**Hand-over note: passive load-assisting back exoskeleton**

I visited a catalogue supplier that sells lifting aids to small warehouses, farms and removal firms. Their customers' staff lift boxes and sacks by hand all day, and complain of tired arms and sore lower backs. They want a body-worn lifting aid that works without any power supply. They expect to sell 2,000 a year.

**What it must do**
- Take 30 kg held in both hands and pass the weight to the hips, sparing the arms and the lower back. The hands must still be able to grip.
- Survive a proof load of 60 kg.
- Help the wearer up from a stoop. At 90 degrees of hip bend they want at least 15 N m of help at each hip.
- Let each leg swing at least 10 degrees sideways, so that people can walk and step round a pallet.

**Whom it must fit**
- Wearers of 165 to 185 cm, with waists of 800 to 1,000 mm and lower thighs of 400 to 520 mm. One size serves all, because the shops share a unit between shifts.
- The wearer changes the fit by hand, without tools.

**Limits**
- Mass: 2.3 kg.
- Nothing may stand more than 100 mm behind the wearer's back, since they work between shelves.
- Outdoor use from -20 to 50 °C, in rain and dust.
- It must survive a fall of 1 m.
- The cushions against the back must come off for washing without tools.

It mates with nothing but the wearer and the load. Choice of processes and suppliers is open.

The designer's answer:

Directions: x across, y backward from the spine's face, z up.

**1. What the load does to the wearer**

30 kg is 294 N, or 147 N a hand. The weight must hang ahead of the shoulders, so it also tips the structure forward. I hang it 213 mm ahead of the spine's face. Two cases govern:
- **Stoop of 45 degrees, 30 kg.** The load acts about 0.37 m ahead of the spine at the upper back: 294 × 0.37 = 110 N m.
- **Proof, upright, 60 kg.** 589 N × 0.22 m = 130 N m.

**2. Getting the weight past the arms**

Straps from the hands could hook onto padded shoulder straps, but then all 294 N would press down through the wearer's spine. Struts rising from the belt in front would have to climb some 640 mm and would meet the thighs in a deep squat. I choose two booms over the shoulders, carried by a spine that stands on a hip belt.

Each boom is 6061-T6 tube, 22 × 2 mm (section modulus 577 mm³).
- Stoop: 147 N × 0.27 m = 40 N m, or 69 MPa.
- Proof: 294 N × 0.25 m = 74 N m, or 128 MPa, against a yield of 240.

The oval bends set the wall. At proof, 1.5 mm (464 mm³) would see an estimated 240 MPa there, right at yield; 2 mm sees 240 × 464 / 577 = 193 MPa.

**3. A spine that is stiff, light and adjustable**

The spine bar is 6061-T6 tube, 40 × 20 × 3 mm: 110 N m / 1,889 mm³ = 58 MPa. A solid bar of the same width and strength would be 16.8 mm thick and weigh 2.1 times as much. A 2 mm wall (1,438 mm³) would see up to an estimated 240 MPa at the hip-bolt holes under proof, right at yield; 3 mm sees 240 × 1,438 / 1,889 = 183 MPa.

Trunk length changes by about 0.29 of stature, so 165 to 185 cm needs 58 mm. A moulded back frame slides on the bar through 80 mm, in 20 mm steps. A friction clamp would depend on how hard the wearer tightens it, so a sprung 6 mm pin drops into one of five holes. At proof it sees 589 N / 28 mm² = 21 MPa in shear. Pins across the bar stop the slide at both ends. Between belt and yoke the bar is drilled only through its sides, on the neutral axis.

**4. Joining two booms to one bar**

A U-shaped yoke of 26 × 2 mm tube holds both booms. Its legs press on four deep ribs behind the bar, and its lower bolts pull on a 4 mm bridge in front. The moment thus enters the bar as a couple, about 75 mm apart: 110 / 0.075 / 2 = 730 N a bolt. Three ribs of 3.4 mm would see an estimated 42 MPa in a stoop with 30 kg, close to what the nylon endures; four of 4 mm see 42 × 3 × 3.4 / (4 × 4) = 27 MPa. All four yoke fasteners clamp on aluminium sleeves, so the nylon frame carries none of their preload.

The yoke's legs splay 19 degrees, which, upright with 30 kg, twists each boom by 37 N m × sin 19° = 12 N m. A pin alone would put that into thin walls, so each boom is bonded 50 mm deep. A cross pin clocks it during cure and stays as a second hold. The price is that boom and yoke are renewed together.

**5. Help out of the stoop**

Rigid thigh beams with sprung hinges would need lining up with each wearer's hip joint, and would stand out at the sides. Elastic bands from the spine's foot to thigh cuffs need neither.

Bending 90 degrees round a seat of 110 mm radius stretches a band by 173 mm. On 430 mm that is 40 %, where the webbing is bought to pull 180 N: 180 × 0.11 = 20 N m a hip. A deep squat can reach 300 N.

The bands pull on a lever, a 114 mm length of the spine's tube bolted across its back. It holds them about 43 mm behind the bar's face, so their pull also rights the spine. Each band hangs on a moulded link that swings 15 degrees each way, until a peg meets the rim of its hole.

The lever needs the bar's 3 mm wall too. At 2 mm, a hard knock on its pivots, estimated at 1.5 kN, would begin to dent it under the cover; at 3 mm that takes 1.5 × (3 / 2)² = 3.4 kN.

**6. Holding on to hips, thighs and hands**

- **Belt:** a 3 mm hip plate spreads the load through ten rivets into a 2 mm polypropylene stiffener, sewn round to the hip bones. The wings close by 50 mm hook and loop tape, with a cinch band over them.
- **Cuffs:** 84 mm wide cloth, closed by hook and loop, with a stiffener under the band's pull.
- **Hands:** gripping pads on cloth that doesn't stretch. The lift straps adjust from 465 to 955 mm, boom head to wrist.
- **Back:** ribbed foam pads on hook tape. A foam cover hides the lever and its nuts.

**7. Making 2,000 a year**

- **Injection moulding, PA6-GF30:** back frame, boom heads, collars and links. The volume carries the tools, and ribs replace thickness. Walls are drafted; the frame has a 2.6 mm skin.
- **Tube:** yoke and booms are bent; bar and lever are sawn. All are drilled in jigs and anodised. The sleeves under the bolts are turned.
- **Laser-cut sheet:** hip plate, bridges and lock plates.
- **Soft goods:** cloth, foam and stiffeners are die-cut; the belt's two long layers and the meshes of cuffs and shoulder pads are hot-cut. Webbing and tape are cut to length. The back pads and hip cover are hot-pressed foam.
- **Bought:** indexing plunger, shoulder screws, rivet nuts, fasteners, buckles, elastic webbing and bindings. Buckles in the load path are rated 1.5 kN, against 294 N at proof on a lift strap and 300 N on a leg band.

There are no cables. The lower shoulder straps run to two cloth wings on the belt.

**8. Order of assembly**

1. Plug the bar and press in its lower stop pin.
2. Bolt the yoke to the frame, slide the frame down the bar, and press in the upper stop pin.
3. Fit the front bridge and the lock. The plunger is tightened in its plate on the bench.
4. Rivet the sewn belt to the hip plate, then bolt plate, bar and lever together on sleeves.
5. Screw the harness to the frame's six posts and press on the pads.
6. Bond and pin the heads to the booms. Slip the collars onto the yoke, then bond and pin the booms in it.
7. Screw on the band links, reeve the straps, hem their tails and press on the hip cover.

For service, pads and cover pull off by hand, and under the cover each leg comes away with one shoulder screw and its nut.

**9. Check against the brief**

| Target | Verdict |
|---|---|
| 30 kg | Static stress of the metal met: bar 58 MPa, and an estimated 183 / 2 = 92 at its hip-bolt holes upright; booms 69 at the socket and an estimated 102 in their oval bends, all against a yield of 240. The belt's hold on the hips, the seams and life to be tested, with an estimated 27 MPa in the frame's saddle ribs |
| 60 kg proof | To be tested. Upright, the booms' bends are estimated at 193 MPa and the bar's hip-bolt holes at 183, against a yield of 240; in a stoop of 45 degrees the bends would see 2 × 102 = 204 |
| Spare arms and lower back | Lower back missed in a stoop: see below. Upright it isn't shown: 294 N × 0.22 m = 65 N m still tips onto the wearer, with the bands only just taut, and how much of it the back muscles must hold has to be worked out. Arms to be tested: the straps take the weight off the arms only while the fingers hold the gripping pads round the load. Grip through the pads' 3 mm is to be tested too |
| 15 N m a hip | To be tested. By calculation 17 N m at the longest setting of 495 mm, if force follows stretch and the cuff doesn't ride up the thigh |
| 10 degrees sideways | Met: 15 |
| 165 to 185 cm | Met by calculation: 80 mm of travel for 58 |
| Waist 800 to 1,000 mm | Met: over 100 mm of tape engaged at both ends, even if the lumbar pad adds 30 mm of girth |
| Thigh 400 to 520 mm | Met: the 80 mm hook tape is fully engaged from about 360 to 540 |
| Fit by hand | Met: pin, buckles and tape |
| 100 mm behind the back | Met: 89 at the yoke bolts, 86 at the hip cover |
| 2.3 kg | Missed: estimated 2.85 kg. Bar, lever, yoke and booms alone make 0.95 kg, and sections 2, 3 and 5 show why the walls of all but the yoke can't be thinner; 1.5 mm there would save less than 0.1 kg. The 2.3 kg stays open until you answer the question at the end |
| -20 to 50 °C, outdoors | To be tested, above all the latex bands in the cold |
| 1 m fall | To be tested |
| Washable back cushions | Met for the upper and lumbar pads; the shoulder pads stay on |

The main trade-off is in the stoop. The weight goes to the hips, but the tipping moment still leans on the wearer. If the soft belt takes none of it, the upper pad presses with 294 × 0.61 / 0.36 = 500 N. At 45 degrees the bands are half stretched, and give back only about 2 × 90 N × 0.11 m = 20 N m of that 180 N m. This is an aid for carrying and for rising, not for holding a load in a deep stoop. To spare the lower back there, the sprung thigh beams turned down in section 5 must replace the bands and take much of that moment to the thighs. How much a wearer can still bend against has to be worked out, and they add mass, width and a setting by hand for each wearer's hip joint.

The model that follows doesn't have these beams yet, and it can't be released without them, because they protect the wearer. They come on top of its 2.85 kg: would you accept that?

design.py (build123d, millimetres) builds the pieces and their assembly, and ends with product, the parts list, where each made piece names the folder of its shop programs. Its other words: bodies: what moves as one, the first standing still; joins: how the copies of a body hold; joints: a tree, each at 0 in the pose drawn; stops: copies that meet at the end of a range; order: each copy with the way it comes from, and how far; show: about six seconds of the product at work; stands: false if it is held, hung or bolted down; mounted: what a wall, door or bench holds; slings: cloth or cord fast to two bodies; carries: the load of its use; yearly: how many are made in a year; spec: the ratings, loads, sizes and flows of such a product; tools: tool points with their payload. Part 1 of 3:

FILE: design.py
"""Passive load-assisting back exoskeleton.

x runs across, y backward from the face of the spine, z up. Left and right are the viewer's: side -1 and 1."""
import functools
import itertools
import math

from build123d import *


LEFT, RIGHT = SIDES = (-1, 1)
DRAFT, PIN_DRAFT, SHUT_OFF_DRAFT, LEAD_IN = 0.75, 0.55, 5, 0.5
M4_CLEAR, M5_CLEAR, WASHER_T, TAP_DRILL = 4.5, 5.5, 1.2, {4: 3.3, 10: 9}

RATED_KG, PROOF_KG, HIP_FLEXION, HIP_EXTENSION = 30, 60, 90, 15

# Spine bar, and the height setting. The rated load in a stoop of 45 degrees bends the bar with 110 N m, or 58 MPa.
# Between belt and yoke it is drilled through its sides only, on the neutral axis
BAR_W, BAR_T, BAR_WALL, BAR_R = 40, 20, 3, 0.5
BAR_FOOT, BAR_TOP = 42, 508  # at the tallest setting it still reaches past the yoke's saddles
PLUG_HEAD, PLUG_DEPTH, PLUG_WALL = 3, 8, 1.2
SLIDE_PLAY = 0.2  # each side of the bar
HEIGHT_DOWN, HEIGHT_UP, HEIGHT_STEP = 20, 60, 20
LOCK_Z, LOCK_PIN_D, LOCK_HOLE_D, LOCK_PASS_D, LOCK_STROKE = 140, 6, 6.5, 7, 7
LOCK_THREAD, LOCK_PITCH, LOCK_THREAD_L = 10, 1, 8
LOCK_PLATE_T, LOCK_PLATE_W, LOCK_PLATE_L = 8, 16, 33  # one each side of the channel; the plunger goes into either
STOP_PIN_D, STOP_PIN_L = 5, 50  # across the bar; the two ends of the frame's channel meet them
BRIDGE_Z, BRIDGE_L, BRIDGE_W, BRIDGE_T = 154, 68, 14, 2  # holds the bar in its channel at the lock
# The M5 bolts of yoke and hip are tightened on metal sleeves, to 3 N m or 3 kN; the bridge's M4 screws to 1 N m, or 13 MPa on the nylon
SLEEVE_D, SLEEVE_BORE, SLEEVE_HOLE_D, SLEEVE_CHAMFER = 8, 5.4, 8.2, 0.3
LABEL_W, LABEL_H, LABEL_T, LABEL_Z = 39, 62, 0.1, 240

# Back frame: half outlines as corners (x, z, radius)
FRAME_DEPTH, FRAME_SKIN, FRAME_RIM, FRAME_RIB, CHANNEL_MOUTH, CHANNEL_HALF = 16, 2.6, 2.4, 2, 3, 23
FRAME_FOOT, FRAME_STEP, FRAME_FORK, FRAME_TOP, FRAME_HALF_W = 125, 161, 434, 486, 63
FRAME_HALF = [(34, FRAME_FOOT, 3), (34, FRAME_STEP, 2), (43, FRAME_STEP, 4), (43, 180, 300), (55, 326, 0), (FRAME_HALF_W, 400, 200),
              (FRAME_HALF_W, FRAME_TOP, 11), (27, FRAME_TOP, 6), (27, FRAME_FORK, 2)]
FRAME_WINDOWS = [[(25, 184, 3), (32, 184, 3), (42, 283, 16), (24, 309, 2)], [(32, 309, 4), (41, 309, 4), (48, 331, 3), (29, 331, 3)]]
WINDOW_BEVEL = 1
WING_RIB_Z, PLUNGER_NOTCH = 464, 18
# The upper panel is screwed to posts, two of them in the root of each shoulder strap.
PANEL_POST, ROOT_POSTS = (48, 370), [(51, 475), (42, 452)]
POST_H, POST_D, PILOT_D, PILOT_DEPTH = 13, 9, 3.6, 14
PANEL_RAILS = [(25, 362, 424), (40, 362, 424)]  # (x, from z, to z): bear the upper panel in a stoop

# Yoke and booms. The booms' moment enters the bar as a couple: the yoke presses on four deep ribs behind the bar,
# and its lower bolts pull on a bridge before it, with 730 N each at the rated load in a stoop of 45 degrees.
# Its upper screws go into rivet nuts in its front wall, so that the legs have no hole on their stretched side
YOKE_D, YOKE_WALL, YOKE_R, YOKE_RISE, YOKE_SPLAY, YOKE_LEG = 26, 2, 52, 102, 19, 76
YOKE_Y, YOKE_Z, YOKE_BOLT_ANGLE, YOKE_BOLT_UP, DRAIN_D = 37, 388, 32, 10, 3
SADDLE_D, SADDLE_DEPTH, SADDLE_RIB_PITCH, SADDLE_RIB_T, SADDLE_RIB_H = 13, 2.4, 8.8, 4, 49  # the lowest rib clears the rivet nuts
SADDLE_RIBS, SADDLE_RIB_R = 4, 9  # each rib steps down to the yoke's seats in a radius that clears the tube
SADDLE_WASHER_D, SADDLE_WASHER_BORE, SADDLE_WASHER_T, SADDLE_WASHER_R = 20, 8.4, 2, 15
RIVET_NUT_D, RIVET_NUT_L, RIVET_NUT_FLANGE_D, RIVET_NUT_FLANGE_T = 7, 9.5, 10, 1  # M5, as set
YOKE_BRIDGE_L, YOKE_BRIDGE_W, YOKE_BRIDGE_T = 74, 24, 4
# Each boom is bonded and cross-pinned at both ends. The bond in its socket carries the twist of the splayed boom, and the pin clocks it
BOOM_D, BOOM_WALL, BOOM_PLAY = 22, 2, 0.2  # the play holds the bond line
SOCKET_DEPTH, SOCKET_SPARE, BOOM_PIN_D, BOOM_PIN_HOLE_D, BOOM_PIN_L, BOOM_PIN_DOWN = 50, 2, 6, 6.2, 36, 18
E_CLIP_GROOVE, E_CLIP_GROOVE_W, E_CLIP_T, E_CLIP_D, CLIP_PLAY = 5, 0.75, 0.7, 11, 0.1  # DIN 6799
BOOM_PIN_OFF = 1.5  # ahead of the axis on the right, behind it on the left: each boom pins one way only, in its own socket
# The straps hang 183 mm ahead of the upper pad, and pass clear of a chest 230 mm deep
BOOM_FOOT, BOOM_R, BOOM_BEND, BOOM_MID, BOOM_TURN, BOOM_FLARE, BOOM_TIP, HEAD_ROLL = 68, 70, 79, 118, 139, 22, 34, -98
COLLAR_D, COLLAR_L, COLLAR_LIP = 33, 30, 3
HEAD_D, HEAD_SLEEVE, HEAD_CONE, HEAD_BLADE_T, HEAD_RIM_W = 26.4, 22, 13, 4.4, 10
HEAD_BLADE = [(-4, -12, 0), (8, -12, 10), (41, -20, 6), (52, 10, 5), (-4, 12, 0)]
HEAD_RIM_INSIDE = [(-10, -30, 0), (34, -30, 0), (47, 6.5, 3), (-10, 8.5, 0)]
HEAD_SLOT_X, HEAD_SLOT_Z, HEAD_SLOT_L, HEAD_SLOT_W, HEAD_SLOT_DIP, HEAD_SLOT_R = 28, -2, 26, 5, 22, 1.5
HEAD_PIN_D, HEAD_PIN_L, HEAD_PIN_BACK = 4, 26, 11

# Hip plate, lever, band links and their cover. The lever is a length of the spine's tube, bolted across its back
HIP_SHEET_T, HIP_PLATE_HALF_W, HIP_PLATE_LOW, HIP_PLATE_HIGH, HIP_PLATE_R = 3, 59, 24, 88, 9
LEVER_L, LEVER_Z, HIP_BOLT_PITCH = 114, 67, 22
HIP_BOLTS = [(x * HIP_BOLT_PITCH / 2, LEVER_Z + z * HIP_BOLT_PITCH / 2) for x in SIDES for z in SIDES]
RIVET_D, RIVET_HOLE_D, RIVET_SPOTS, HIP_PLATE_WINDOW = 5, 5.2, [(28, 34), (28, 78), (49, 34), (49, 56), (49, 78)], (29, 56, 22)
PIVOT_X, PIVOT_Z, PIVOT_HOLE_D, ABDUCTION = 46, 60, 6.2, 15
PIVOT_D, PIVOT_L, PIVOT_THREAD, PIVOT_THREAD_L, PIVOT_HEAD_D, PIVOT_HEAD_H = 8, 5, 6, 11, 13, 3
LINK_T, LINK_HUB_D, LINK_PLAY, LINK_DROP, LINK_BAR_D, LINK_ARM, LINK_SLOT_H = 4.4, 14, 0.2, 26, 8, 7, 6
LINK_GROOVE_W, LINK_GROOVE_L, LINK_WEB = 2.4, 50, 2.4
PEG_D, PEG_H, PEG_ARM = 5, 2.4, 12
# The cover's back is level with the yoke's bolts; it leaves 10 mm of foam over the pivots, and is open below for the links.
COVER_HALF, COVER_DEPTH, COVER_EDGE_R, COVER_WALL, COVER_PLAY = [(93, 46, 10), (70, 98, 22)], 38, 8, 10, 0.5
COVER_LINK_ROOM, COVER_NUT_ROOM = [(82, 40, 0), (77, 58, 10), (60, 81, 8), (32, 81, 8), (25, 63, 3)], 12
COVER_TAPE_L, COVER_TAPE_W = 90, 16

# Webbing, and the buckles that take it
WEB_T, WEB_WIDE, WEB_NARROW, SEAM_GAP = 1.5, 25, 20, 0.1
WEB = (-WEB_T / 2, WEB_T / 2)
MESH_T = 0.6  # the facing of a foam pad
BUCKLE_BAR_D, BUCKLE_BAR_PITCH, BUCKLE_RAIL, BUCKLE_T, BUCKLE_L = 4, 11, 3.5, 7, 34
WRAP_R = (BUCKLE_BAR_D + WEB_T) / 2
EASE_R, DROOP_AT = 6, 22
HEM_L, HEM_GAP = 28, 3  # each tail is turned back and bar-tacked after reeving, so that it can't run out of its buckle
HOOK_T = 1  # hook tape, and loop tape
TACK_W, SEAM_W, THREAD_T, TACK_MARGIN = 2.5, 1, 0.4, 1.5  # bar tacks and seams, where they stand on the cloth
KEEPER_L, KEEPER_T = 12, 0.8
ADJUSTER_L, ADJUSTER_RISE, ADJUSTER_HOLE_D = 37, 7, 3  # its tab is longer than a ladder lock's, and has a hole

# Leg bands and thigh cuffs. The elastic is bought by its force: its rubber threads are woven in under tension, as in shock cord.
# It is set just taut in standing, 345 to 495 mm from link to buckle, with the cuff low on the thigh. A stoop of 90 degrees round a seat
# of radius 110 mm stretches 430 mm by 40 %: 180 N a side, which is 20 N m at the hip, and 9 N m through the lever into the spine.
# A deep squat at the shortest setting pulls 300 N
BAND_W, BAND_T, BAND_N, BAND_STRETCH, BAND_MOST_N, BAND_LEAD, BAND_FOLD_R = 38, 3, 180, 40, 300, 17, 14
BAND_SLOPE, BAND_LAP = 80, 68
BAND_L, BAND_TAIL, BAND_HEM_GAP, BAND_RAMP, BAND_RAMP_BACK = 440, 90, 0.6, (25, 14), 98
BAND_PLEAT_U, BAND_PLEAT = 65, {LEFT: (45, 12, 6), RIGHT: (58, 14, 21)}
CUFF_W, CUFF_T, CUFF_BINDING_D, CUFF_STEP, CUFF_CORNER = 84, 6, 8, 10, 12
CUFF_PLATE_L, CUFF_PLATE_W, CUFF_PLATE_T, CUFF_PLATE_X = 88, 74, 1.5, 6
CUFF_TOP, CUFF_INNER, CUFF_OUTER = (-1, -37, 103), (-39, 31, 31), (66, 13, 13)  # rolls (outward, up, radius) off the cuff's back
CUFF_FLAP, CUFF_CURL = (138, 22), 105  # heading and length of its outer end, length of its inner end; for girths of 360 to 580 mm
CUFF_SKEW, CUFF_AHEAD, CUFF_WEB_L = 13, 54, (75, 87)  # the band slants outward to a cuff that sits square on the thigh
CUFF_TAPE_L, CUFF_TAPE_W = 80, 50
TAB_AHEAD, TAB_L, TAB_CURL = 26, 48, {LEFT: (-55, 6), RIGHT: (25, 6)}

# Belt: rolls (x, y, radius) of the face between shell and lining
BELT_SHELL, BELT_LINING, BELT_BINDING_D, BELT_STEP = 1.5, 5, 8, 9.5
STIFFENER_T, HEAD_ROOM_D = 2, 12
STIFFENER_HALF = [(65, 20, 60), (245, 28, 12), (245, 70, 12), (65, 92, 60)]  # (along the belt, z, radius): round to the hip bones
BELT_LEFT, BELT_RIGHT, BELT_FRONT = (-90, -89.5, 86), (92, -85.5, 82), (0, -48, 170)
BELT_INNER_TIP, BELT_OUTER_TIP, BELT_TAPE_W = (-68, 13), 66, 50
BELT_LOW, BELT_HIGH_BACK, BELT_HIGH_FRONT, BELT_RISE_FROM, BELT_RISE_TO, BELT_END_R = 11, 98, 84, 100, 250, 12
CINCH_LOW, CINCH_HIGH, CINCH_T, CINCH_BINDING_D, CINCH_END_R = 19, 60, 3, 6, 18
CINCH_KNEE_R, CINCH_KNEE_PAST, CINCH_TIP, CINCH_ROOT, CINCH_CAP_L = 40, 6, 52, (160, 8), 48
CINCH_TAPE_W, CINCH_HOOK_L = 38, 200
BINDING_BITE = 1

# Back panels and their moulded pads: half outlines as corners (x, z, radius)
LUMBAR_PANEL_T, UPPER_PANEL_T, PAD_BASE, PAD_RIB, PANEL_BINDING_D = 1.5, 1, 8, 5, 5
LUMBAR_PANEL = [(103, 10, 6), (71, 134, 40), (37, 168, 18)]
LUMBAR_PAD = [(84, 12, 10), (69, 133, 40), (36, 167, 18)]
PAD_BINDING_D, GUSSET_BINDING_L = 4, 104  # round the lumbar pad; up the panel's two slanting edges
LUMBAR_RIBS = [[(14, 18, 4.5), (25, 18, 4.5), (25, 102, 4.5), (14, 90, 5)], [(30, 18, 4.5), (42, 18, 4.5), (42, 119, 4.5), (30, 107, 5)],
               [(47, 18, 5), (78, 18, 7), (65, 128, 10), (59, 137, 4.5), (47, 124, 5)]]
LUMBAR_CROWN, LUMBAR_FLUTES = [(18, 118, 8), (57, 142, 4.5), (33, 162, 12)], [(9, 126, 155), (27, 134, 153)]
UPPER_PANEL = [(78, 329, 28), (80, 498, 18), (42, 528, 10), (22, 517, 40)]
UPPER_STIFFENER = [UPPER_PANEL[0], (79, 487, 12)]  # it ends just above the straps' screws
UPPER_PAD = [(73, 339, 24), (75, 491, 12), (34, 509, 50)]
UPPER_RIBS = [[(18, 346, 4.5), (29, 346, 4.5), (29, 443, 4.5), (18, 432, 5)], [(34, 346, 4.5), (46, 347, 4.5), (46, 458, 4.5), (34, 447, 5)],
              [(51, 349, 5), (67, 357, 8), (69, 478, 4.5), (51, 462, 5)]]
UPPER_CROWN, UPPER_FLUTES = [(18, 447, 8), (68, 487, 4.5), (32, 503, 40)], [(0, 456, 496), (18, 460, 496), (36, 473, 494)]
FLUTE_W, FLUTE_DEPTH, PAD_DRAFT, PAD_EDGE_R, PAD_RIB_R = 10, 3, 4, 4, 3.6
PAD_POCKET_D, PAD_POCKET_DEPTH = 15, 4  # over the panel's screws
PAD_TAPE_W, PAD_TAPE_L, PAD_TAPE_T, LUMBAR_TAPE, UPPER_TAPE = 38, 60, 1.5, (67, 52), (32, 412)  # (x, z); the pads come off for service

# Shoulder pads: corners (along, outward, radius). They lie as (root x, root z, lean, rise, tip, fold behind the top, fold before it).
# A fold is (angle, radius, skew); in a strap's lie, lengths and folds take turns. The left side is the mirror image of the right.
SHOULDER_SHELL_T, SHOULDER_PAD_T, SHOULDER_TOP_U, SHOULDER_FLAT = 1.5, 8, 200, 38
SHOULDER_PAD = [(0, -29, 3), (357, -29, 300), (506, 1, 20), (500, 48, 20), (357, 25, 200), (307, 29, 200), (0, 29, 3)]
SHOULDER_LIE = 60, 497, 21, 40, 20, (109, 24, -8), (49, 32, -3)
SHOULDER_EDGE_T = 1
ROOT_LAP, ROOT_W, ROOT_STEP, ROOT_HOLE_D = 50, 44, (45, 5), 10  # the shell runs on past the foam, and steps down to the stiffener
STRIPE_U, STRIPE_L, STRIPE_W, PATCH_U, PATCH_V, PATCH_L, PATCH_W, PATCH_T = 273, 21, 57, 345, 9, 54, 33, 0.5
LADDER_U, LADDER_V, LADDER_TURN, LADDER_WEB_L = 472, 28, 12, 99
SHOULDER_BAND_U, RING_U, RING_TAB_L, RING_WIRE, RING_OPEN = 206, 175, 19, 4, 9
CHEST_U, CHEST_V, CHEST_LAP, CHEST_TAIL, CHEST_CLIP_L, CHEST_CLIP_T = 352, -9, 22, 80, 30, 9
CHEST_LIE = {LEFT: (38, (-135, 6, -28), 8), RIGHT: (19, (175, 3.5, -27), 108)}
LOWER_TAIL, LOWER_HEM_L = 205, 38
LOWER_LIE = (23, (-59, 14, -22), 199, (53, 14, 14), 35, (100, 14, 9), 24, (-98, 14, 38), 54)
STRAP_WING = [(62, 58, 3), (88, 58, 3), (104, 94, 3), (62, 127, 3)]  # (x, z, radius): leads a lower strap into the belt's stiffener
LADDER_TACKS, LADDER_BOX = (20, 28), 82  # back from the ladder lock's bar
TIP_SEAM, HEM_TACKS, CHEST_TACKS = (446, -1), (5, 13), [(LEFT, 5, 1), (LEFT, 19, 1), (RIGHT, 48, -1)]  # along, outward; along; side, along, face
CARRY_X, CARRY_Z, CARRY_LEAN, CARRY_HALF = 66, 507, 47, (25, (65, 10, 18), 14, (-97, 20, -34), 9)

# Lift straps and hand pieces
# As set, a strap is 715 mm from boom head to wrist, and its spare length hangs in three plies from a keeper. It lets out to 955 mm,
# for the hanging arms of a wearer of 190 cm, and takes up to 465 mm
LOOP_L, LOOP_LAP, LIFT_TAIL, LIFT_DROOP, LET_OUT, TAKE_UP = 44, 24, 110, 13, 240, 250
LIFT_LIE = (14, (-13, 14, 17), 124, (85, 14, -77), 64, (-36, 14, 58), 35, (36, 14, -56), 52, (-45, 14, 73), 87, (59, 14, -59), 74)
HAND_BACKING_T = 1  # cloth that doesn't stretch: it carries the load from the palm to the strap
HAND_T, HAND_SEAM, WRIST_H, WRIST_NECK, HAND_FOLD, HAND_FOLD_R = 3, 50, 67, 1, 78, 8
WRIST_IN, WRIST_OUT, WRIST_CORNER = 40, 84, 14
# The wrist band is sewn at its outer end, and goes round the pad's inner edge to hook onto its back: for wrists of 150 to 220 mm.
WRIST_BAND_W, WRIST_BAND_U, WRIST_BAND_SEAM = 50, 37, 16
WRIST_BAND_END, WRIST_BAND_BOW, WRIST_BAND_EDGE = (57, 11, 11), (10, -52, 75), (-37, 8)  # rolls (outward, off the pad, radius); (outward, radius)
WRIST_HOOK_L, WRIST_LOOP_L = 30, 112
PALM = [(4, 38, 4), (52, 52, 24), (142, 17, 12), (76, -3, 7), (82, -25, 7), (150, -43, 14), (78, -95, 30),
        (30, -113, 10), (14, -83, 14), (20, -34, 14), (4, -20, 4)]  # (ahead of the fold, outward, radius)


# ---------------------------------------------------------------- how cloth lies
class Course:
    """The way that a strip of cloth lies: flat runs joined by round folds. Its flat pattern has u along it, v across it and h off its face."""

    def __init__(self, start, *steps):
        """start: the plane of the first run. steps: a length, or a fold (angle toward +h, radius, skew of its line)."""
        self.planes, self.folds, self.length = [start], [], 0
        self.then(*steps)

    def then(self, *steps, side=1):
        for step in steps:
            if isinstance(step, tuple):
                self.fold(*step[:2], side * sum(step[2:]))
            else:
                self.length += step
        return self

    def fold(self, angle, radius, skew=0):
        across, width = Vector(1, 0, 0).rotate(Axis.Z, skew), radius * math.radians(abs(angle))
        self.folds.append((Vector(self.length, 0, 0), across, width, math.copysign(radius, angle)))
        end = Vector(self.length, 0, 0) + across * width
        origin = self.point(2 * len(self.folds) - 1, end)
        hinge = Axis((0, 0, 0), across.cross(Vector(0, 0, 1)))
        before = self.planes[-1]
        x, z = (before.from_local_coords(way.rotate(hinge, angle)) - before.origin for way in (Vector(1, 0, 0), Vector(0, 0, 1)))
        self.planes.append(Plane(origin - x * end.X - z.cross(x) * end.Y, x, z))
        self.length += width / across.X

    def begins(self, fold):
        return self.folds[fold][0].X

    def zone(self, p):
        """0 in the first run, 1 in the first fold, 2 in the second run, and so on."""
        for k, (start, across, width, _) in enumerate(self.folds):
            if (past := (p - start).dot(across)) < width:
                return 2 * k + (past > 0)
        return 2 * len(self.folds)

    def point(self, zone, p):
        if zone % 2:
            start, across, _, r = self.folds[zone // 2]
            past, arm = (p - start).dot(across), r - p.Z
            p = Vector(p.X, p.Y, r - arm * math.cos(past / r)) + across * (arm * math.sin(past / r) - past)
        return self.planes[zone // 2].from_local_coords(p)

    def at(self, u, v=0, h=0):
        """The plane that touches the cloth there, with x along it."""
        p = Vector(u, v, h)
        here, ahead, above = (self.point(self.zone(p), p + Vector(step)) for step in ((0, 0, 0), (1e-4, 0, 0), (0, 0, 1)))
        face, along = above - here, (ahead - here).normalized()
        return Plane(here, along - face * along.dot(face), face)

    def parts(self, pattern):
        """The pattern, parted where each fold begins and ends."""
        parts, rest = [], list(pattern.faces())
        for zone, (start, across, width, _) in enumerate(fold for fold in self.folds for _ in range(2)):
            knife = Plane(start + across * width * (zone % 2), z_dir=across)
            halves = [half for face in rest for half in (face.split(knife, Keep.ALL) or [face]) for half in half.faces()]
            parts += [(zone, half) for half in halves if (half.center() - knife.origin).dot(across) < 0]
            rest = [half for half in halves if (half.center() - knife.origin).dot(across) >= 0]
        return parts + [(2 * len(self.folds), face) for face in rest]

    def edge(self, zone, edge, h):
        lift, straight = Vector(0, 0, h), edge.geom_type == GeomType.LINE
        slant = abs((edge % 0).dot(self.folds[zone // 2][1])) if zone % 2 else 0
        spots = lambda n: [self.point(zone, edge @ (k / n) + lift) for k in range(n + 1)]
        if straight and slant < 1e-7:
            return Edge.make_line(*spots(1))
        if straight and slant > 1 - 1e-9 or not zone % 2 and edge.geom_type == GeomType.CIRCLE and not edge.is_closed:
            return Edge.make_three_point_arc(*spots(2))
        if not zone % 2:
            return self.planes[zone // 2].location * Pos(lift) * edge
        return Edge.make_spline(spots(24), parameters=[k / 24 for k in range(25)])

    def skin(self, zone, part, h):
        if not zone % 2:
            return self.planes[zone // 2].location * Pos(0, 0, h) * part
        start, across, width, r = self.folds[zone // 2]
        place, line = self.planes[zone // 2].location, across.cross(Vector(0, 0, 1))
        ruling = Edge.make_line(*(self.point(zone, start - across * abs(r) / 20 + line * end + Vector(0, 0, h)) for end in (-2000, 2000)))
        drum = Face.revolve(ruling, math.degrees(width / abs(r) + 0.1), Axis(start + Vector(0, 0, r), line * r).located(place))
        rim = drum.make_holes([Wire([self.edge(zone, e, h) for e in part.edges()])]).inner_wires()[0]
        return drum.split_by_perimeter(rim, Keep.INSIDE)

    def layer(self, pattern, low, high):
        """The flat pattern as a layer of cloth from h = low to high, laid along the course."""
        parts = self.parts(pattern)
        faces = [self.skin(zone, part, h) for zone, part in parts for h in (low, high)]
        for zone, e in self.borders(parts):
            if zone % 2:
                faces.append(Face.make_surface_from_curves(self.edge(zone, e, low), self.edge(zone, e, high)))
            else:
                faces.append(Face.extrude(self.edge(zone, e, low), self.planes[zone // 2].z_dir * (high - low)))
        return Solid(Shell(faces)).fix()

    def rim(self, pattern, h):
        """The pattern's outline, laid along the course."""
        parts = self.parts(pattern)
        return Wire([self.edge(zone, e, h) for zone, e in self.borders(parts)])

    @staticmethod
    def borders(parts):
        edges = [(zone, e, e @ 0.5) for zone, part in parts for e in part.edges()]
        return [(zone, e) for zone, e, middle in edges if sum((middle - other).length < 1e-4 for _, _, other in edges) == 1]


def tangent(roll, next_roll):
    """Heading and length of the run from one roll (x, z, radius) to the next."""
    x, z, r = (b - a for a, b in zip(roll, next_roll))
    run = math.sqrt(x * x + z * z - r * r)
    return math.degrees(math.atan2(z, x) - math.atan2(r, run)), run


def around(plane, rolls, enter, leave):
    """A course over rolls (x, z, radius) whose axes lie along the plane's y; a negative radius turns the other way.
    enter and leave: (heading from x toward z, length) of the first and the last run."""
    headings, (_, *runs) = zip(enter, *map(tangent, rolls, rolls[1:]), leave)
    x, z, r = rolls[0]
    course = Course(Plane(plane.location * Pos(x, 0, z) * Rot(0, -enter[0], 0) * Pos(-enter[1], 0, -r)), enter[1])
    for (_, _, r), before, after, run in zip(rolls, headings, headings[1:], runs):
        course.then(((after - before) % math.copysign(360, r), abs(r)), run)
    return course


def reeved(plane, tail, standing, thickness=WEB_T, bar=BUCKLE_BAR_D, hem=0, droop=0, stowed=False):
    """Webbing round a bar at the plane's origin. Both ends run along x: the standing part below, the tail drawn down onto it.
    hem: the length that is turned back at the tail's end. droop: the angle by which a hemmed tail falls, once clear of the buckle.
    stowed: the tail is folded back to the buckle and out again, in three plies."""
    ply, wrap_r, hem_r = thickness + SEAM_GAP, (bar + thickness) / 2, (HEM_GAP + thickness) / 2
    level, enter = ply - wrap_r, (180, tail - BUCKLE_BAR_PITCH)
    rolls = [(BUCKLE_BAR_PITCH, level + EASE_R, -EASE_R), (0, 0, wrap_r)]
    if droop:
        rolls.insert(0, (DROOP_AT, level - EASE_R, EASE_R))
    if hem:
        tip, top = tail - hem_r - DROOP_AT, EASE_R + stowed * (2 * hem_r + ply)
        folds = [(tip, EASE_R + hem_r, -hem_r), (hem_r, top - hem_r, hem_r)] if stowed else []
        for x, up, r in (*folds, (tip, top + hem_r, -hem_r), (tip - BUCKLE_BAR_PITCH, top + EASE_R + ply, EASE_R)):
            rolls.insert(0, (DROOP_AT + x * cos(droop) + up * sin(droop), level - EASE_R + up * cos(droop) - x * sin(droop), r))
        enter = (-droop, hem - hem_r - BUCKLE_BAR_PITCH)
    return around(plane, rolls, enter, (0, standing))


def eye(lap, thickness=WEB_T, way=1):
    """The steps that take a strap's end round a buckle's bar, toward +h or -h, and back onto itself."""
    (tail, _, ease, ease_r), (bar, _, wrap, wrap_r) = reeved(Plane.XY, lap, 0, thickness).folds
    return (way * math.degrees(wrap / wrap_r), wrap_r), bar.X - tail.X - ease, (way * math.degrees(ease / ease_r), -ease_r), tail.X


def moved(plane, *shift, turn=(0, 0, 0)):
    return Plane(plane.location * Location(shift, turn))


def sin(angle):
    return math.sin(math.radians(angle))


def cos(angle):
    return math.cos(math.radians(angle))


def both_halves(half):
    return half + [(-x, *rest) for x, *rest in reversed(half)]


def sided(corners, side):
    return [(u, side * v, *rest) for u, v, *rest in corners]


def oblong(u0, u1, width, r=0, v=0):
    return [(u0, v - width / 2, r), (u1, v - width / 2, r), (u1, v + width / 2, r), (u0, v + width / 2, r)]


def inside(roll, by):
    return *roll[:2], roll[2] - by


def tape(course, width=WEB_NARROW):
    return oblong(0, course.length, width)


# ---------------------------------------------------------------- where the frame's pieces lie
def upright(y):
    """Sketch x and y are the product's x and z; the normal points forward."""
    return Plane.XZ.offset(-y)


def on_yoke(side, up):
    """A plane on the axis of a leg of the yoke: z along the leg, x forward."""
    foot = Location((side * 2 * YOKE_R, YOKE_Y, YOKE_Z + YOKE_RISE), (0, side * YOKE_SPLAY, 0)) * Pos(-side * YOKE_R, 0, up)
    return Plane(foot * Rot(0, 0, -90))


YOKE_BOLT_SPOTS = (YOKE_R * sin(YOKE_BOLT_ANGLE), YOKE_Z - YOKE_R * cos(YOKE_BOLT_ANGLE)), (YOKE_R, YOKE_Z + YOKE_BOLT_UP)
LOW_YOKE_BOLTS, HIGH_YOKE_BOLTS = ([(side * x, z) for side in SIDES] for x, z in YOKE_BOLT_SPOTS)
YOKE_DRAIN = (0, YOKE_Y, YOKE_Z - YOKE_R - YOKE_D / 2)
YOKE_FRONT, YOKE_BACK = YOKE_Y - YOKE_D / 2, YOKE_Y + YOKE_D / 2
SADDLE_H = YOKE_FRONT + SADDLE_DEPTH
YOKE_SLEEVE_L, SADDLE_SLEEVE_L, HIP_SLEEVE_L = YOKE_BACK + SADDLE_WASHER_T, YOKE_FRONT - RIVET_NUT_FLANGE_T, 2 * (BAR_T - BAR_WALL)
BAR_Y, LOCK_X = SLIDE_PLAY + BAR_T / 2, CHANNEL_HALF + SLIDE_PLAY + LOCK_PLATE_T / 2
LOCK_SCREWS = [(side * LOCK_X, BRIDGE_Z) for side in SIDES]
STOP_ZS = FRAME_FOOT - HEIGHT_DOWN - STOP_PIN_D / 2, FRAME_FORK + HEIGHT_UP + STOP_PIN_D / 2
POSTS = [(side * x, z) for x, z in (PANEL_POST, *ROOT_POSTS) for side in SIDES]
RIVETS = [(side * x, z) for x, z in RIVET_SPOTS for side in SIDES]
LOCK_HOLE_ZS = range(LOCK_Z - HEIGHT_DOWN, LOCK_Z + HEIGHT_UP + 1, HEIGHT_STEP)
CHANNEL_DEPTH = BAR_T + 2 * SLIDE_PLAY
BELT_Y, LEVER_Y = SLIDE_PLAY - HIP_SHEET_T, SLIDE_PLAY + BAR_T
PIVOT_Y, LEVER_TOP = LEVER_Y + BAR_T, LEVER_Z + BAR_W / 2
BOOM_BENT = Pos(BOOM_R, 0, BOOM_FOOT) * Rot(0, BOOM_BEND, 0) * Pos(-BOOM_R, 0, BOOM_MID)
# At the end of a boom: x along it, z up through the head's blade.
BOOM_END = {side: Plane(BOOM_BENT * Rot(0, 0, side * BOOM_TURN) * Pos(BOOM_R, 0, 0) * Rot(0, BOOM_FLARE, 0) * Pos(-BOOM_R, 0, BOOM_TIP)
                        * Rot(0, 0, side * HEAD_ROLL) * Rot(0, -90, 0)) for side in SIDES}
BOOM = {side: on_yoke(side, YOKE_LEG - SOCKET_DEPTH) for side in SIDES}
HEAD = {side: Plane(BOOM[side].location * BOOM_END[side].location) for side in SIDES}
# A link's x runs across, its y down the leg, its z backward.
LINK = {side: Plane((side * PIVOT_X, PIVOT_Y + LINK_PLAY + LINK_T / 2, PIVOT_Z), (1, 0, 0), (0, 1, 0)) for side in SIDES}
LINK_BAR = {side: Plane(LINK[side].from_local_coords((0, LINK_DROP, 0)), (0, -cos(BAND_SLOPE), -sin(BAND_SLOPE)),
                        (0, -sin(BAND_SLOPE), cos(BAND_SLOPE))) for side in SIDES}


# ---------------------------------------------------------------- where the soft pieces lie
def band_eye(side):
    """The lap follows the band."""
    ply, wrap_r = BAND_T + SEAM_GAP, (LINK_BAR_D + BAND_T) / 2
    drop = (LINK_BAR[side].from_local_coords((0, 0, -wrap_r)).Z - BAND_T / 2 - BAND_FOLD_R * (1 - cos(BAND_SLOPE))) / sin(BAND_SLOPE)
    rolls = [(drop, BAND_FOLD_R - wrap_r, ply - BAND_FOLD_R), (BUCKLE_BAR_PITCH, ply - wrap_r + EASE_R, -EASE_R), (0, 0, wrap_r)]
    on_floor = BAND_LAP - drop - (BAND_FOLD_R - ply) * math.radians(BAND_SLOPE)
    return around(LINK_BAR[side], rolls, (180 + BAND_SLOPE, on_floor), (0, 0)), drop


BAND_FREE_U = band_eye(RIGHT)[0].length


def leg_band_course(side):
    course, drop = band_eye(side)
    course.then(drop, (BAND_SLOPE, BAND_FOLD_R), BAND_PLEAT_U)
    slope, skew, flank = BAND_PLEAT[side]
    crest = 2 * math.degrees(math.asin(sin(slope) / math.hypot(1, cos(slope) * sin(skew) / cos(skew))))
    course.then((slope, BAND_FOLD_R, skew), flank, (-crest, BAND_FOLD_R), flank, (slope, BAND_FOLD_R, -skew), side=side)
    course.then(BAND_FREE_U + BAND_L - BAND_RAMP_BACK - BAND_RAMP[1] - 2 * BAND_FOLD_R * math.radians(BAND_RAMP[0]) - course.length)
    course.then((BAND_RAMP[0], BAND_FOLD_R), BAND_RAMP[1], (-BAND_RAMP[0], BAND_FOLD_R), BAND_RAMP_BACK)
    return course.then(*eye(BAND_TAIL, BAND_T, -1), (180, (BAND_T + BAND_HEM_GAP) / 2), HEM_L)


LEG_BAND = {side: leg_band_course(side) for side in SIDES}
# On the fixed bar of a band's buckle: x toward the cuff, z away from the thigh.
BAND_BUCKLE = {side: moved(LEG_BAND[side].at(BAND_FREE_U + BAND_L - BUCKLE_BAR_PITCH), 2 * BUCKLE_BAR_PITCH, 0, -(BUCKLE_BAR_D + BAND_T) / 2,
                           turn=(180, 0, 0)) for side in SIDES}
CUFF_WEB = reeved(Plane.XY, *CUFF_WEB_L)
# A cuff's x points outward, its z away from the band; h points into the roll.
CUFF_SEAT = {side: moved(moved(BAND_BUCKLE[side], turn=(180, 0, 0)), CUFF_AHEAD, 0, WRAP_R + WEB_T / 2 + CUFF_PLATE_T + CUFF_T / 2,
                         turn=(0, 0, side * (90 - CUFF_SKEW))) for side in SIDES}
CUFF = around(Plane.XY, [CUFF_TOP, CUFF_INNER, CUFF_OUTER, inside(CUFF_TOP, CUFF_STEP), inside(CUFF_INNER, CUFF_STEP)],
              CUFF_FLAP, (tangent(CUFF_INNER, CUFF_OUTER)[0], CUFF_CURL))
CUFF_OUTLINE = oblong(0, CUFF.length, CUFF_W, CUFF_CORNER)
CUFF_SHELL, CUFF_FOAM, CUFF_LINING = itertools.pairwise((-CUFF_T / 2, MESH_T - CUFF_T / 2, CUFF_T / 2 - MESH_T, CUFF_T / 2))
CUFF_HOOK = oblong(CUFF_CORNER, CUFF_CORNER + CUFF_TAPE_L, CUFF_TAPE_W), (CUFF_T / 2, CUFF_STEP / 2)
CUFF_LOOP = oblong(CUFF.begins(3) - 2, CUFF.length - CUFF_CORNER, CUFF_TAPE_W), (-CUFF_STEP / 2, -CUFF_T / 2)
PULL_TAB = {side: Course(moved(CUFF.at(0, -side * TAB_AHEAD), CUFF_FLAP[1] - 2, 0, -(CUFF_T + WEB_T) / 2, turn=(0, 180, 0)),
                         TAB_L / 2, curl, TAB_L / 2 - curl[1] * math.radians(abs(curl[0]))) for side, curl in TAB_CURL.items()}

# The belt runs from its inner tip round the front, the right side and the back to its outer tip; v points down, h to the wearer.
BELT_PLAN = Plane((0, BELT_Y, 0), (1, 0, 0), (0, 1, 0))
BELT_FLAT = tangent(inside(BELT_FRONT, BELT_STEP), BELT_RIGHT)[0]
BELT = around(BELT_PLAN, [inside(BELT_LEFT, BELT_STEP), inside(BELT_FRONT, BELT_STEP), BELT_RIGHT, BELT_LEFT, BELT_FRONT],
              BELT_INNER_TIP, (BELT_FLAT, BELT_OUTER_TIP))
BELT_BACK_U = BELT.begins(3) + BELT_LEFT[0]
BELT_OUTLINE = [(0, -BELT_LOW, BELT_END_R), (0, -BELT_HIGH_FRONT, BELT_END_R),
                *((BELT_BACK_U + u, -high, 200) for u, high in both_halves([(-BELT_RISE_TO, BELT_HIGH_FRONT), (-BELT_RISE_FROM, BELT_HIGH_BACK)])),
                (BELT.length, -BELT_HIGH_FRONT, BELT_END_R), (BELT.length, -BELT_LOW, BELT_END_R)]
BELT_HOLES = [(BELT_BACK_U + x, -z, HEAD_ROOM_D) for x, z in HIP_BOLTS + RIVETS]
STIFFENER = [(BELT_BACK_U + u, -z, r) for u, z, r in both_halves(STIFFENER_HALF)], (-BELT_SHELL - STIFFENER_T, -BELT_SHELL)
STIFFENER_HOLES = [(BELT_BACK_U + x, -z, d) for spots, d in ((HIP_BOLTS, HEAD_ROOM_D), (RIVETS, RIVET_HOLE_D)) for x, z in spots]
BELT_MIDDLE, BELT_TAPE_T = -(BELT_LOW + BELT_HIGH_FRONT) / 2, (BELT_STEP - BELT_SHELL - BELT_LINING) / 2
BELT_LOOP = oblong(BELT.begins(1) - 40, BELT.begins(2) - 10, BELT_TAPE_W, 0, BELT_MIDDLE), (-BELT_SHELL - BELT_TAPE_T, -BELT_SHELL)
BELT_HOOK = oblong(BELT.begins(4) - 20, BELT.length - 30, BELT_TAPE_W, 0, BELT_MIDDLE), (BELT_LINING, BELT_LINING + BELT_TAPE_T)
# The cinch band is sewn to the stiffener on the right, and hooks onto the outside of the belt's left wing.
CINCH_OFF, CINCH_MIDDLE = -BELT_SHELL - STIFFENER_T - CINCH_T / 2, -(CINCH_LOW + CINCH_HIGH) / 2
CINCH_KNEE = BELT.at(BELT.length + CINCH_KNEE_PAST, 0, CINCH_KNEE_R + CINCH_OFF).origin
CINCH = around(BELT_PLAN, [inside(BELT_FRONT, CINCH_OFF), (CINCH_KNEE.X, CINCH_KNEE.Y - BELT_Y, CINCH_KNEE_R), inside(BELT_RIGHT, CINCH_OFF)],
               (tangent(BELT_LEFT, BELT_FRONT)[0], CINCH_TIP), CINCH_ROOT)
CINCH_OUTLINE = [(0, -CINCH_LOW, CINCH_END_R), (0, -CINCH_HIGH, CINCH_END_R), (CINCH.length, -CINCH_HIGH, 3), (CINCH.length, -CINCH_LOW, 3)]
CINCH_HOOK = oblong(CINCH_END_R, CINCH_END_R + CINCH_HOOK_L, CINCH_TAPE_W, 0, CINCH_MIDDLE), (CINCH_T / 2, CINCH_T / 2 + HOOK_T)
CINCH_LOOP = (oblong(max(u for u, _, _ in STIFFENER[0]) + 4, BELT.length - BELT_END_R, CINCH_TAPE_W, 0, CINCH_MIDDLE),
              (-BELT_SHELL - HOOK_T, -BELT_SHELL))
CINCH_CAP = [(u, CINCH_MIDDLE + way * ((CINCH_HIGH - CINCH_LOW) / 2 - BINDING_BITE), r) for u, way, r in (
    (BINDING_BITE, 1, CINCH_END_R - BINDING_BITE), (BINDING_BITE, -1, CINCH_END_R - BINDING_BITE), (CINCH_CAP_L, -1, 1), (CINCH_CAP_L, 1, 1))]
LUMBAR_Y = BELT_Y - STIFFENER_T - BELT_SHELL - BELT_LINING - PAD_TAPE_T
UPPER_Y = -POST_H
UPPER_FACE_Y = UPPER_Y - STIFFENER_T - UPPER_PANEL_T
PAD_TAPES = [(y, side * x, z) for y, (x, z) in ((LUMBAR_Y + PAD_TAPE_T, LUMBAR_TAPE), (UPPER_FACE_Y, UPPER_TAPE)) for side in SIDES]


ROOT_RAMP = (SHOULDER_PAD_T - 2 * ROOT_STEP[1] * (1 - cos(ROOT_STEP[0]))) / sin(ROOT_STEP[0])
ROOT_STEPS = ROOT_LAP, ROOT_STEP, ROOT_RAMP, (-ROOT_STEP[0], ROOT_STEP[1])
ROOT = Course(Plane.XY, *ROOT_STEPS)


def shoulder_course(side, rooted=False):
    """Up behind the upper panel, over the shoulder and down the chest; h points away from the wearer. rooted: it begins with the shell's root."""
    x, z, lean, rise, tip, (angle_back, r_back, skew_back), (angle_front, r_front, skew_front) = SHOULDER_LIE
    start = Plane((side * x, UPPER_Y + SHOULDER_PAD_T, z), (side * sin(lean), 0, cos(lean)), (0, 1, 0))
    course = Course(moved(start, *-ROOT.at(ROOT.length).origin), *ROOT_STEPS) if rooted else Course(start)
    top = course.length + SHOULDER_TOP_U
    course.then(rise, (-tip, 60))
    course.then(top - SHOULDER_FLAT / 2 - course.length - r_back * math.radians(angle_back) / cos(skew_back))
    return course.then((-angle_back, r_back, skew_back), SHOULDER_FLAT, (-angle_front, r_front, skew_front), side=side)


SHOULDER, SHELL = ({side: shoulder_course(side, rooted) for side in SIDES} for rooted in (False, True))
SHOULDER_LINING, SHOULDER_FOAM, SHOULDER_SHELL = itertools.pairwise((-SHOULDER_PAD_T, MESH_T - SHOULDER_PAD_T, 0, SHOULDER_SHELL_T))
SHELL_OUTLINE = [(0, -ROOT_W / 2, 5), (ROOT_LAP - 10, SHOULDER_PAD[0][1], 20), *((ROOT.length + u, v, r) for u, v, r in SHOULDER_PAD[1:-1]),
                 (ROOT_LAP - 10, SHOULDER_PAD[-1][1], 20), (0, ROOT_W / 2, 5)]
SHELL_HOLES = [(*tuple(SHELL[RIGHT].planes[0].to_local_coords(Vector(x, UPPER_Y, z)))[:2], ROOT_HOLE_D) for x, z in ROOT_POSTS]


def on_shoulder(side, u, v=0, h=0, turn=0):
    return moved(SHOULDER[side].at(u, side * v, SHOULDER_SHELL_T), 0, 0, h, turn=(0, 0, side * turn))


def mirrored(half):
    """The steps of a symmetric strap, from those of its first half."""
    return *half, *((*step[:2], -step[2]) if isinstance(step, tuple) else step for step in reversed(half))


LADDER = {side: on_shoulder(side, LADDER_U, LADDER_V, BUCKLE_T / 2, LADDER_TURN) for side in SIDES}
LADDER_WEB = reeved(Plane.XY, CHEST_LAP + BUCKLE_BAR_PITCH, LADDER_WEB_L)
LOWER_STRAP = {side: reeved(moved(LADDER[side], BUCKLE_BAR_PITCH, 0, 0), LOWER_TAIL, 0, hem=LOWER_HEM_L).then(*LOWER_LIE, side=side) for side in SIDES}
RING = {side: moved(on_shoulder(side, SHOULDER_TOP_U), RING_U - SHOULDER_TOP_U, 0, WRAP_R + WEB_T / 2) for side in SIDES}
RING_TAB = reeved(Plane.XY, RING_TAB_L, RING_TAB_L)
CHEST_STRAP = {side: Course(on_shoulder(side, CHEST_U, CHEST_V, WEB_T / 2, -90)).then(*CHEST_LIE[side], *eye(lap), side=side)
               for side, lap in zip(SIDES, (CHEST_LAP, CHEST_TAIL))}
CHEST_CLIP = {side: moved(CHEST_STRAP[side].at(CHEST_STRAP[side].begins(1)), 0, 0, WRAP_R) for side in SIDES}
CARRY_Y = UPPER_Y + SHOULDER_PAD_T + SHOULDER_SHELL_T + WEB_T / 2
CARRY_LOOP = Course(Plane((-CARRY_X, CARRY_Y, CARRY_Z), (sin(CARRY_LEAN), 0, cos(CARRY_LEAN)), (0, 1, 0)), *mirrored(CARRY_HALF))

# The lift loop's x hangs down from the slot in the boom head; its z points outward.
LOOP_R = (HEAD_BLADE_T + WEB_T) / 2
HANGER = {side: moved(moved(HEAD[side], HEAD_SLOT_X, 0, HEAD_SLOT_Z, turn=(0, HEAD_SLOT_DIP, 0)), 0, 0, -(HEAD_SLOT_W + HEAD_BLADE_T) / 2,
                      turn=(-90 * side, 0, 90 * side)) for side in SIDES}
ADJUSTER = {side: moved(HANGER[side], LOOP_L, 0, 0) for side in SIDES}
LOOP_LAP_R = LOOP_R + (WEB_T + SEAM_GAP) / 2
LIFT_LOOP = around(Plane.XY, [(0, 0, LOOP_R), (LOOP_L, LOOP_LAP_R - LOOP_R, LOOP_LAP_R)], (180, LOOP_L - BUCKLE_BAR_D), (180, LOOP_LAP))
LIFT_REEVED = dict(tail=LIFT_TAIL, standing=0, hem=HEM_L, droop=LIFT_DROOP, stowed=True)
LIFT_FREE_U = reeved(Plane.XY, **LIFT_REEVED).length  # where the standing part leaves the bar
LIFT_STRAP = {side: reeved(moved(ADJUSTER[side], BUCKLE_BAR_PITCH, 0, 0), **LIFT_REEVED).then(*LIFT_LIE, side=side) for side in SIDES}

# A hand piece runs down the wrist and forward over the palm; h points to the wrist.
WRIST = {side: moved(LIFT_STRAP[side].at(LIFT_STRAP[side].length), -HAND_SEAM, 0, -(WEB_T + HAND_T) / 2) for side in SIDES}
HAND = Course(Plane.XY, WRIST_H + WRIST_NECK, (HAND_FOLD, HAND_FOLD_R))
HAND_OUTLINE = [(0, -WRIST_IN, WRIST_CORNER), (0, WRIST_OUT, WRIST_CORNER), (WRIST_H, WRIST_OUT, WRIST_CORNER), (WRIST_H, PALM[0][1], 3),
                *((HAND.length + ahead, v, r) for ahead, v, r in PALM), (WRIST_H, PALM[-1][1], 3), (WRIST_H, -WRIST_IN, WRIST_CORNER)]
HAND_BACKING, HAND_FACE = itertools.pairwise((-HAND_T / 2, HAND_BACKING_T - HAND_T / 2, HAND_T / 2))
# A wrist band's x points outward; its sewn end lies on z = 0, its hook tape behind the pad.
WRIST_BACK = -WEB_T / 2 - HAND_T
WRIST_BAND = around(Plane.XY, [WRIST_BAND_END, WRIST_BAND_BOW, (WRIST_BAND_EDGE[0], WRIST_BACK - 2 * HOOK_T - WEB_T / 2 + WRIST_BAND_EDGE[1],
                                                                WRIST_BAND_EDGE[1])], (0, WRIST_BAND_SEAM), (0, WRIST_HOOK_L))
WRIST_HOOK, WRIST_LOOP = (oblong(WRIST_BAND_EDGE[0], WRIST_BAND_EDGE[0] + length, WRIST_BAND_W) for length in (WRIST_HOOK_L, WRIST_LOOP_L))


# ---------------------------------------------------------------- sketches that several pieces use
ON_FLOOR, HANGING = (Align.CENTER, Align.CENTER, Align.MIN), (Align.CENTER, Align.CENTER, Align.MAX)


def outline(corners, holes=()):
    """A polygon whose corners (x, y, radius) are rounded, with round holes (x, y, diameter)."""
    with BuildSketch(mode=Mode.PRIVATE) as sketch:
        with BuildLine():
            FilletPolyline(*(c[:2] for c in corners), radius=[c[2] for c in corners], close=True)
        make_face()
        for x, y, d in holes:
            with Locations((x, y)):
                Circle(d / 2, mode=Mode.SUBTRACT)
    face = sketch.face()
    return face if face.normal_at().Z > 0 else -face

def drafted(plane, face, depth, draft=DRAFT):
    """The face, drawn out of the plane with the draft of a mould."""
    prism = Solid.extrude(plane.location * face, plane.z_dir * depth)
    return prism.draft([f for f in prism.faces() if abs(f.normal_at().dot(plane.z_dir)) < 0.5], plane, draft)


def flat_piece(corners, thickness, holes=()):
    with BuildPart() as piece:
        extrude(outline(corners, holes), thickness)
    return piece.part


def laid_piece(course, corners, layer=WEB, holes=()):
    with BuildPart() as piece:
        add(course.layer(outline(corners, holes), *layer))
    return piece.part


def binding(course, corners, h, d):
    """Edge tape, sewn round an outline."""
    path = course.rim(Face(outline(corners).outer_wire().offset_2d(d / 2 - BINDING_BITE)), h)
    path = path.trim(0, 1 - SEAM_GAP / path.length)
    with BuildPart() as bead:
        with BuildSketch(Plane(path @ 0, z_dir=path % 0)):
            Circle(d / 2)
        sweep(path=path)
    return bead.part


# ---------------------------------------------------------------- spine
def box_tube(plane, length):
    """The rectangular tube of spine bar and hip lever, from the plane onward; its width lies along the plane's x."""
    with BuildPart(mode=Mode.PRIVATE) as stock:
        with BuildSketch(plane):
            RectangleRounded(BAR_W, BAR_T, BAR_R)
            Rectangle(BAR_W - 2 * BAR_WALL, BAR_T - 2 * BAR_WALL, mode=Mode.SUBTRACT)
        extrude(amount=length)
    return stock.part


BAR_CROSS_HOLES = [*((z, LOCK_HOLE_D) for z in LOCK_HOLE_ZS), *((z, STOP_PIN_D) for z in STOP_ZS)]


def make_spine_bar():
    """Its face lies on y = 0. The hip sleeves pass through its back wall, and bear on its front wall."""
    with BuildPart() as bar:
        add(box_tube(Plane((0, BAR_T / 2, BAR_FOOT)), BAR_TOP - BAR_FOOT))
        with Locations(upright(0)), Locations(*HIP_BOLTS):
            Hole(M5_CLEAR / 2, BAR_WALL)
        with Locations(upright(BAR_T - BAR_WALL)), Locations(*HIP_BOLTS):
            Hole(SLEEVE_HOLE_D / 2, BAR_WALL)
        for z, d in BAR_CROSS_HOLES:
            with Locations(Plane.YZ), Locations((BAR_T / 2, z)):
                Hole(d / 2)
    return bar.part


def sleeve(length):
    bore, r, edge = SLEEVE_BORE / 2, SLEEVE_D / 2, SLEEVE_CHAMFER
    return turned((bore, 0), (r - edge, 0), (r, edge), (r, length - edge), (r - edge, length), (bore, length))


def make_yoke_sleeve():
    """From the yoke bridge through saddle, yoke and saddle washer."""
    return sleeve(YOKE_SLEEVE_L)


def make_saddle_sleeve():
    """From the frame's face to the flange of a rivet nut."""
    return sleeve(SADDLE_SLEEVE_L)


def make_hip_sleeve():
    """From the front wall of the spine bar to the back wall of the hip lever."""
    return sleeve(HIP_SLEEVE_L)


def frame_channel():
    """The room of the spine bar in the frame, whose x and y are the product's x and z, and whose z points forward. Both its mouths flare."""
    floor, ends, half = Plane.XY.offset(-CHANNEL_DEPTH), (FRAME_FOOT, FRAME_FORK), BAR_W / 2 + SLIDE_PLAY
    run, *mouths = (outline([(x, z, 0) for x, z in both_halves([(half, low), (half, high)])])
                    for low, high in ((ends[0] + 1, ends[1] - 1), *((end - CHANNEL_MOUTH, end + CHANNEL_MOUTH) for end in ends)))
    return drafted(floor, run, CHANNEL_DEPTH, -DRAFT) + [drafted(floor, mouth, CHANNEL_DEPTH, -SHUT_OFF_DRAFT) for mouth in mouths]


def frame_pilots():
    """The blind holes of the tapping screws in the posts."""
    with BuildPart(mode=Mode.PRIVATE) as pilots:
        with BuildSketch(Plane.XY.offset(POST_H)):
            with Locations(*POSTS):
                Circle(PILOT_D / 2)
        extrude(amount=-PILOT_DEPTH, taper=PIN_DRAFT)
    return pilots.part


def frame_sleeve_holes():
    """They are narrowest at the yoke, where its weight comes in."""
    with BuildPart(mode=Mode.PRIVATE) as holes:
        for spots, depth in ((LOW_YOKE_BOLTS, SADDLE_H), (HIGH_YOKE_BOLTS, SADDLE_SLEEVE_L)):
            with BuildSketch(Plane.XY.offset(-depth)):
                with Locations(*spots):
                    Circle(SLEEVE_HOLE_D / 2)
            extrude(amount=depth, taper=-PIN_DRAFT)
        add(upright(0).location.inverse() * yoke_stock(), mode=Mode.SUBTRACT)
    return holes.part


def frame_windows():
    return [outline([(side * x, z, r) for x, z, r in corners]) for corners in FRAME_WINDOWS for side in SIDES]


def frame_bevels():
    """The bevelled mouths of the windows."""
    return [drafted(Plane.XY.offset(-WINDOW_BEVEL), window, WINDOW_BEVEL, -45) for window in frame_windows()]


def saddle_rib(face, z):
    """Deep behind the bar, and low under the yoke's legs."""
    with BuildPart(mode=Mode.PRIVATE) as rib:
        for half, height in ((FRAME_HALF_W - 1, SADDLE_H), (YOKE_R - YOKE_D / 2, SADDLE_RIB_H)):
            add(drafted(face, outline(oblong(-half, half, SADDLE_RIB_T, 0, z)), height))
        steps = rib.edges().filter_by(Axis.Y).group_by(Axis.Z)[1]
        fillet(steps.filter_by_position(Axis.X, -YOKE_R, YOKE_R), SADDLE_RIB_R)
    return rib.part


@functools.cache
def frame_moulding():
    """Its face lies on z = 0, its ribs behind."""
    # The root radii of ribs, posts and bosses are left out
    face, back = Plane.XY.rotated((0, 180, 0)), Plane.XY.offset(-FRAME_DEPTH)
    edge = outline(both_halves(FRAME_HALF))
    windows = frame_windows()
    with BuildPart(mode=Mode.PRIVATE) as frame:
        # channel, ribs and window rims, inside the outer wall; the lowest rib stands on the lock plates
        add(drafted(face, outline(both_halves([(CHANNEL_HALF, FRAME_FOOT - 1, 0), (CHANNEL_HALF, FRAME_FORK + 1, 0)])), CHANNEL_DEPTH + FRAME_SKIN))
        for z, t in ((FRAME_STEP + FRAME_SKIN / 2, FRAME_SKIN), (WING_RIB_Z, FRAME_RIB), *((z, FRAME_RIB) for _, z in YOKE_BOLT_SPOTS)):
            add(drafted(face, outline(oblong(-2 * BAR_W, 2 * BAR_W, t, 0, z)), FRAME_DEPTH))
        for window in windows:
            add(drafted(face, Face(window.outer_wire().offset_2d(FRAME_RIM)), FRAME_DEPTH))
        add(drafted(face, edge, SADDLE_H), mode=Mode.INTERSECT)
        add(drafted(face, edge, FRAME_DEPTH) - drafted(back, Face(edge.outer_wire().offset_2d(-FRAME_RIM)), FRAME_DEPTH - FRAME_SKIN))
        # saddles for the yoke, posts and rails for the upper panel
        for spots, height in ((LOW_YOKE_BOLTS, SADDLE_H), (HIGH_YOKE_BOLTS, SADDLE_SLEEVE_L)):
            with BuildSketch(face.offset(1)):
                with Locations(*spots):
                    Circle(SADDLE_D / 2)
            extrude(amount=height - 1, taper=DRAFT)
        for k in range(SADDLE_RIBS):
            add(saddle_rib(face, FRAME_FORK - SADDLE_RIB_T / 2 - k * SADDLE_RIB_PITCH))
        add(upright(0).location.inverse() * yoke_stock(), mode=Mode.SUBTRACT)
        with BuildSketch():
            with Locations(*POSTS):
                Circle(POST_D / 2)
        extrude(amount=POST_H, taper=DRAFT)
        for (x, low, high), side in itertools.product(PANEL_RAILS, SIDES):
            add(drafted(Plane.XY, outline(oblong(side * x - FRAME_RIB / 2, side * x + FRAME_RIB / 2, high - low, 0, (low + high) / 2)), POST_H))
        # openings; each lock plate lies between channel and outer wall, which is notched for the plunger
        add(frame_channel(), mode=Mode.SUBTRACT)
        for x, _ in LOCK_SCREWS:
            add(drafted(face.offset(FRAME_SKIN), outline(oblong(x, 2 * x, PLUNGER_NOTCH, 0, LOCK_Z)), FRAME_DEPTH, -DRAFT), mode=Mode.SUBTRACT)
        for window in windows:
            add(drafted(face.offset(WINDOW_BEVEL), window, FRAME_DEPTH, -DRAFT), mode=Mode.SUBTRACT)
        add(frame_bevels(), mode=Mode.SUBTRACT)
        with BuildSketch(face):
            with Locations(*LOCK_SCREWS):
                Circle(M4_CLEAR / 2)
        extrude(amount=FRAME_SKIN, taper=-PIN_DRAFT, mode=Mode.SUBTRACT)
        add([frame_sleeve_holes(), frame_pilots()], mode=Mode.SUBTRACT)
    return frame.part


def make_back_frame():
    """The way of the lock pin is drilled through the channel's walls."""
    with BuildPart() as frame:
        add(frame_moulding())
        with Locations(Plane.YZ), Locations((LOCK_Z, -BAR_Y)):
            Hole(LOCK_PASS_D / 2)
    return frame.part


BRIDGE = oblong(-BRIDGE_L / 2, BRIDGE_L / 2, BRIDGE_W, 5)
YOKE_BRIDGE = oblong(-YOKE_BRIDGE_L / 2, YOKE_BRIDGE_L / 2, YOKE_BRIDGE_W, 8)
BRIDGE_HOLES, YOKE_BRIDGE_HOLES = [(x, 0, M4_CLEAR) for x, _ in LOCK_SCREWS], [(x, 0, M5_CLEAR) for x, _ in LOW_YOKE_BOLTS]
# A lock plate's x and y are the product's y and z, counted from the plunger's axis.
LOCK_PLATE = oblong(FRAME_SKIN - BAR_Y, FRAME_SKIN - BAR_Y + LOCK_PLATE_W, LOCK_PLATE_L, 1, FRAME_STEP - LOCK_Z - LOCK_PLATE_L / 2)


def make_bridge():
    return flat_piece(BRIDGE, BRIDGE_T, BRIDGE_HOLES)


def make_yoke_bridge():
    return flat_piece(YOKE_BRIDGE, YOKE_BRIDGE_T, YOKE_BRIDGE_HOLES)


def make_lock_plate():
    """Tapped for the plunger, and from its edge for a screw of the bridge."""
    with BuildPart() as plate:
        extrude(outline(LOCK_PLATE, [(0, 0, LOCK_THREAD)]), LOCK_PLATE_T)
        with Locations(Plane.YZ), Locations((BRIDGE_Z - LOCK_Z, LOCK_PLATE_T / 2)):
            Hole(4 / 2)
    return plate.part


# ---------------------------------------------------------------- yoke and booms
def tube(start, heading, toward, steps, d, wall):
    """A bent tube. steps: lengths, and bends (angle, radius, turn about the tube before the bend)."""
    place, edges = Plane(start, toward, heading).location, []
    for step in steps:
        if isinstance(step, tuple):
            angle, r, turn = step
            spots = [place * Rot(0, 0, turn) * Pos(r, 0, 0) * Rot(0, angle * k / 2, 0) * Pos(-r, 0, 0) for k in range(3)]
            edges.append(Edge.make_three_point_arc(*(spot.position for spot in spots)))
        else:
            spots = [place, place * Pos(0, 0, step)]
            edges.append(Edge.make_line(*(spot.position for spot in spots)))
        place = spots[-1]
    with BuildPart(mode=Mode.PRIVATE) as stock:
        with BuildSketch(Plane(start, toward, heading)):
            Circle(d / 2)
            if wall:
                Circle(d / 2 - wall, mode=Mode.SUBTRACT)
        sweep(path=Wire(edges))
    return stock.part


YOKE_MOUTH = {side: on_yoke(side, YOKE_LEG) for side in SIDES}
YOKE_START = YOKE_MOUTH[LEFT].origin, -YOKE_MOUTH[LEFT].z_dir, YOKE_MOUTH[LEFT].y_dir
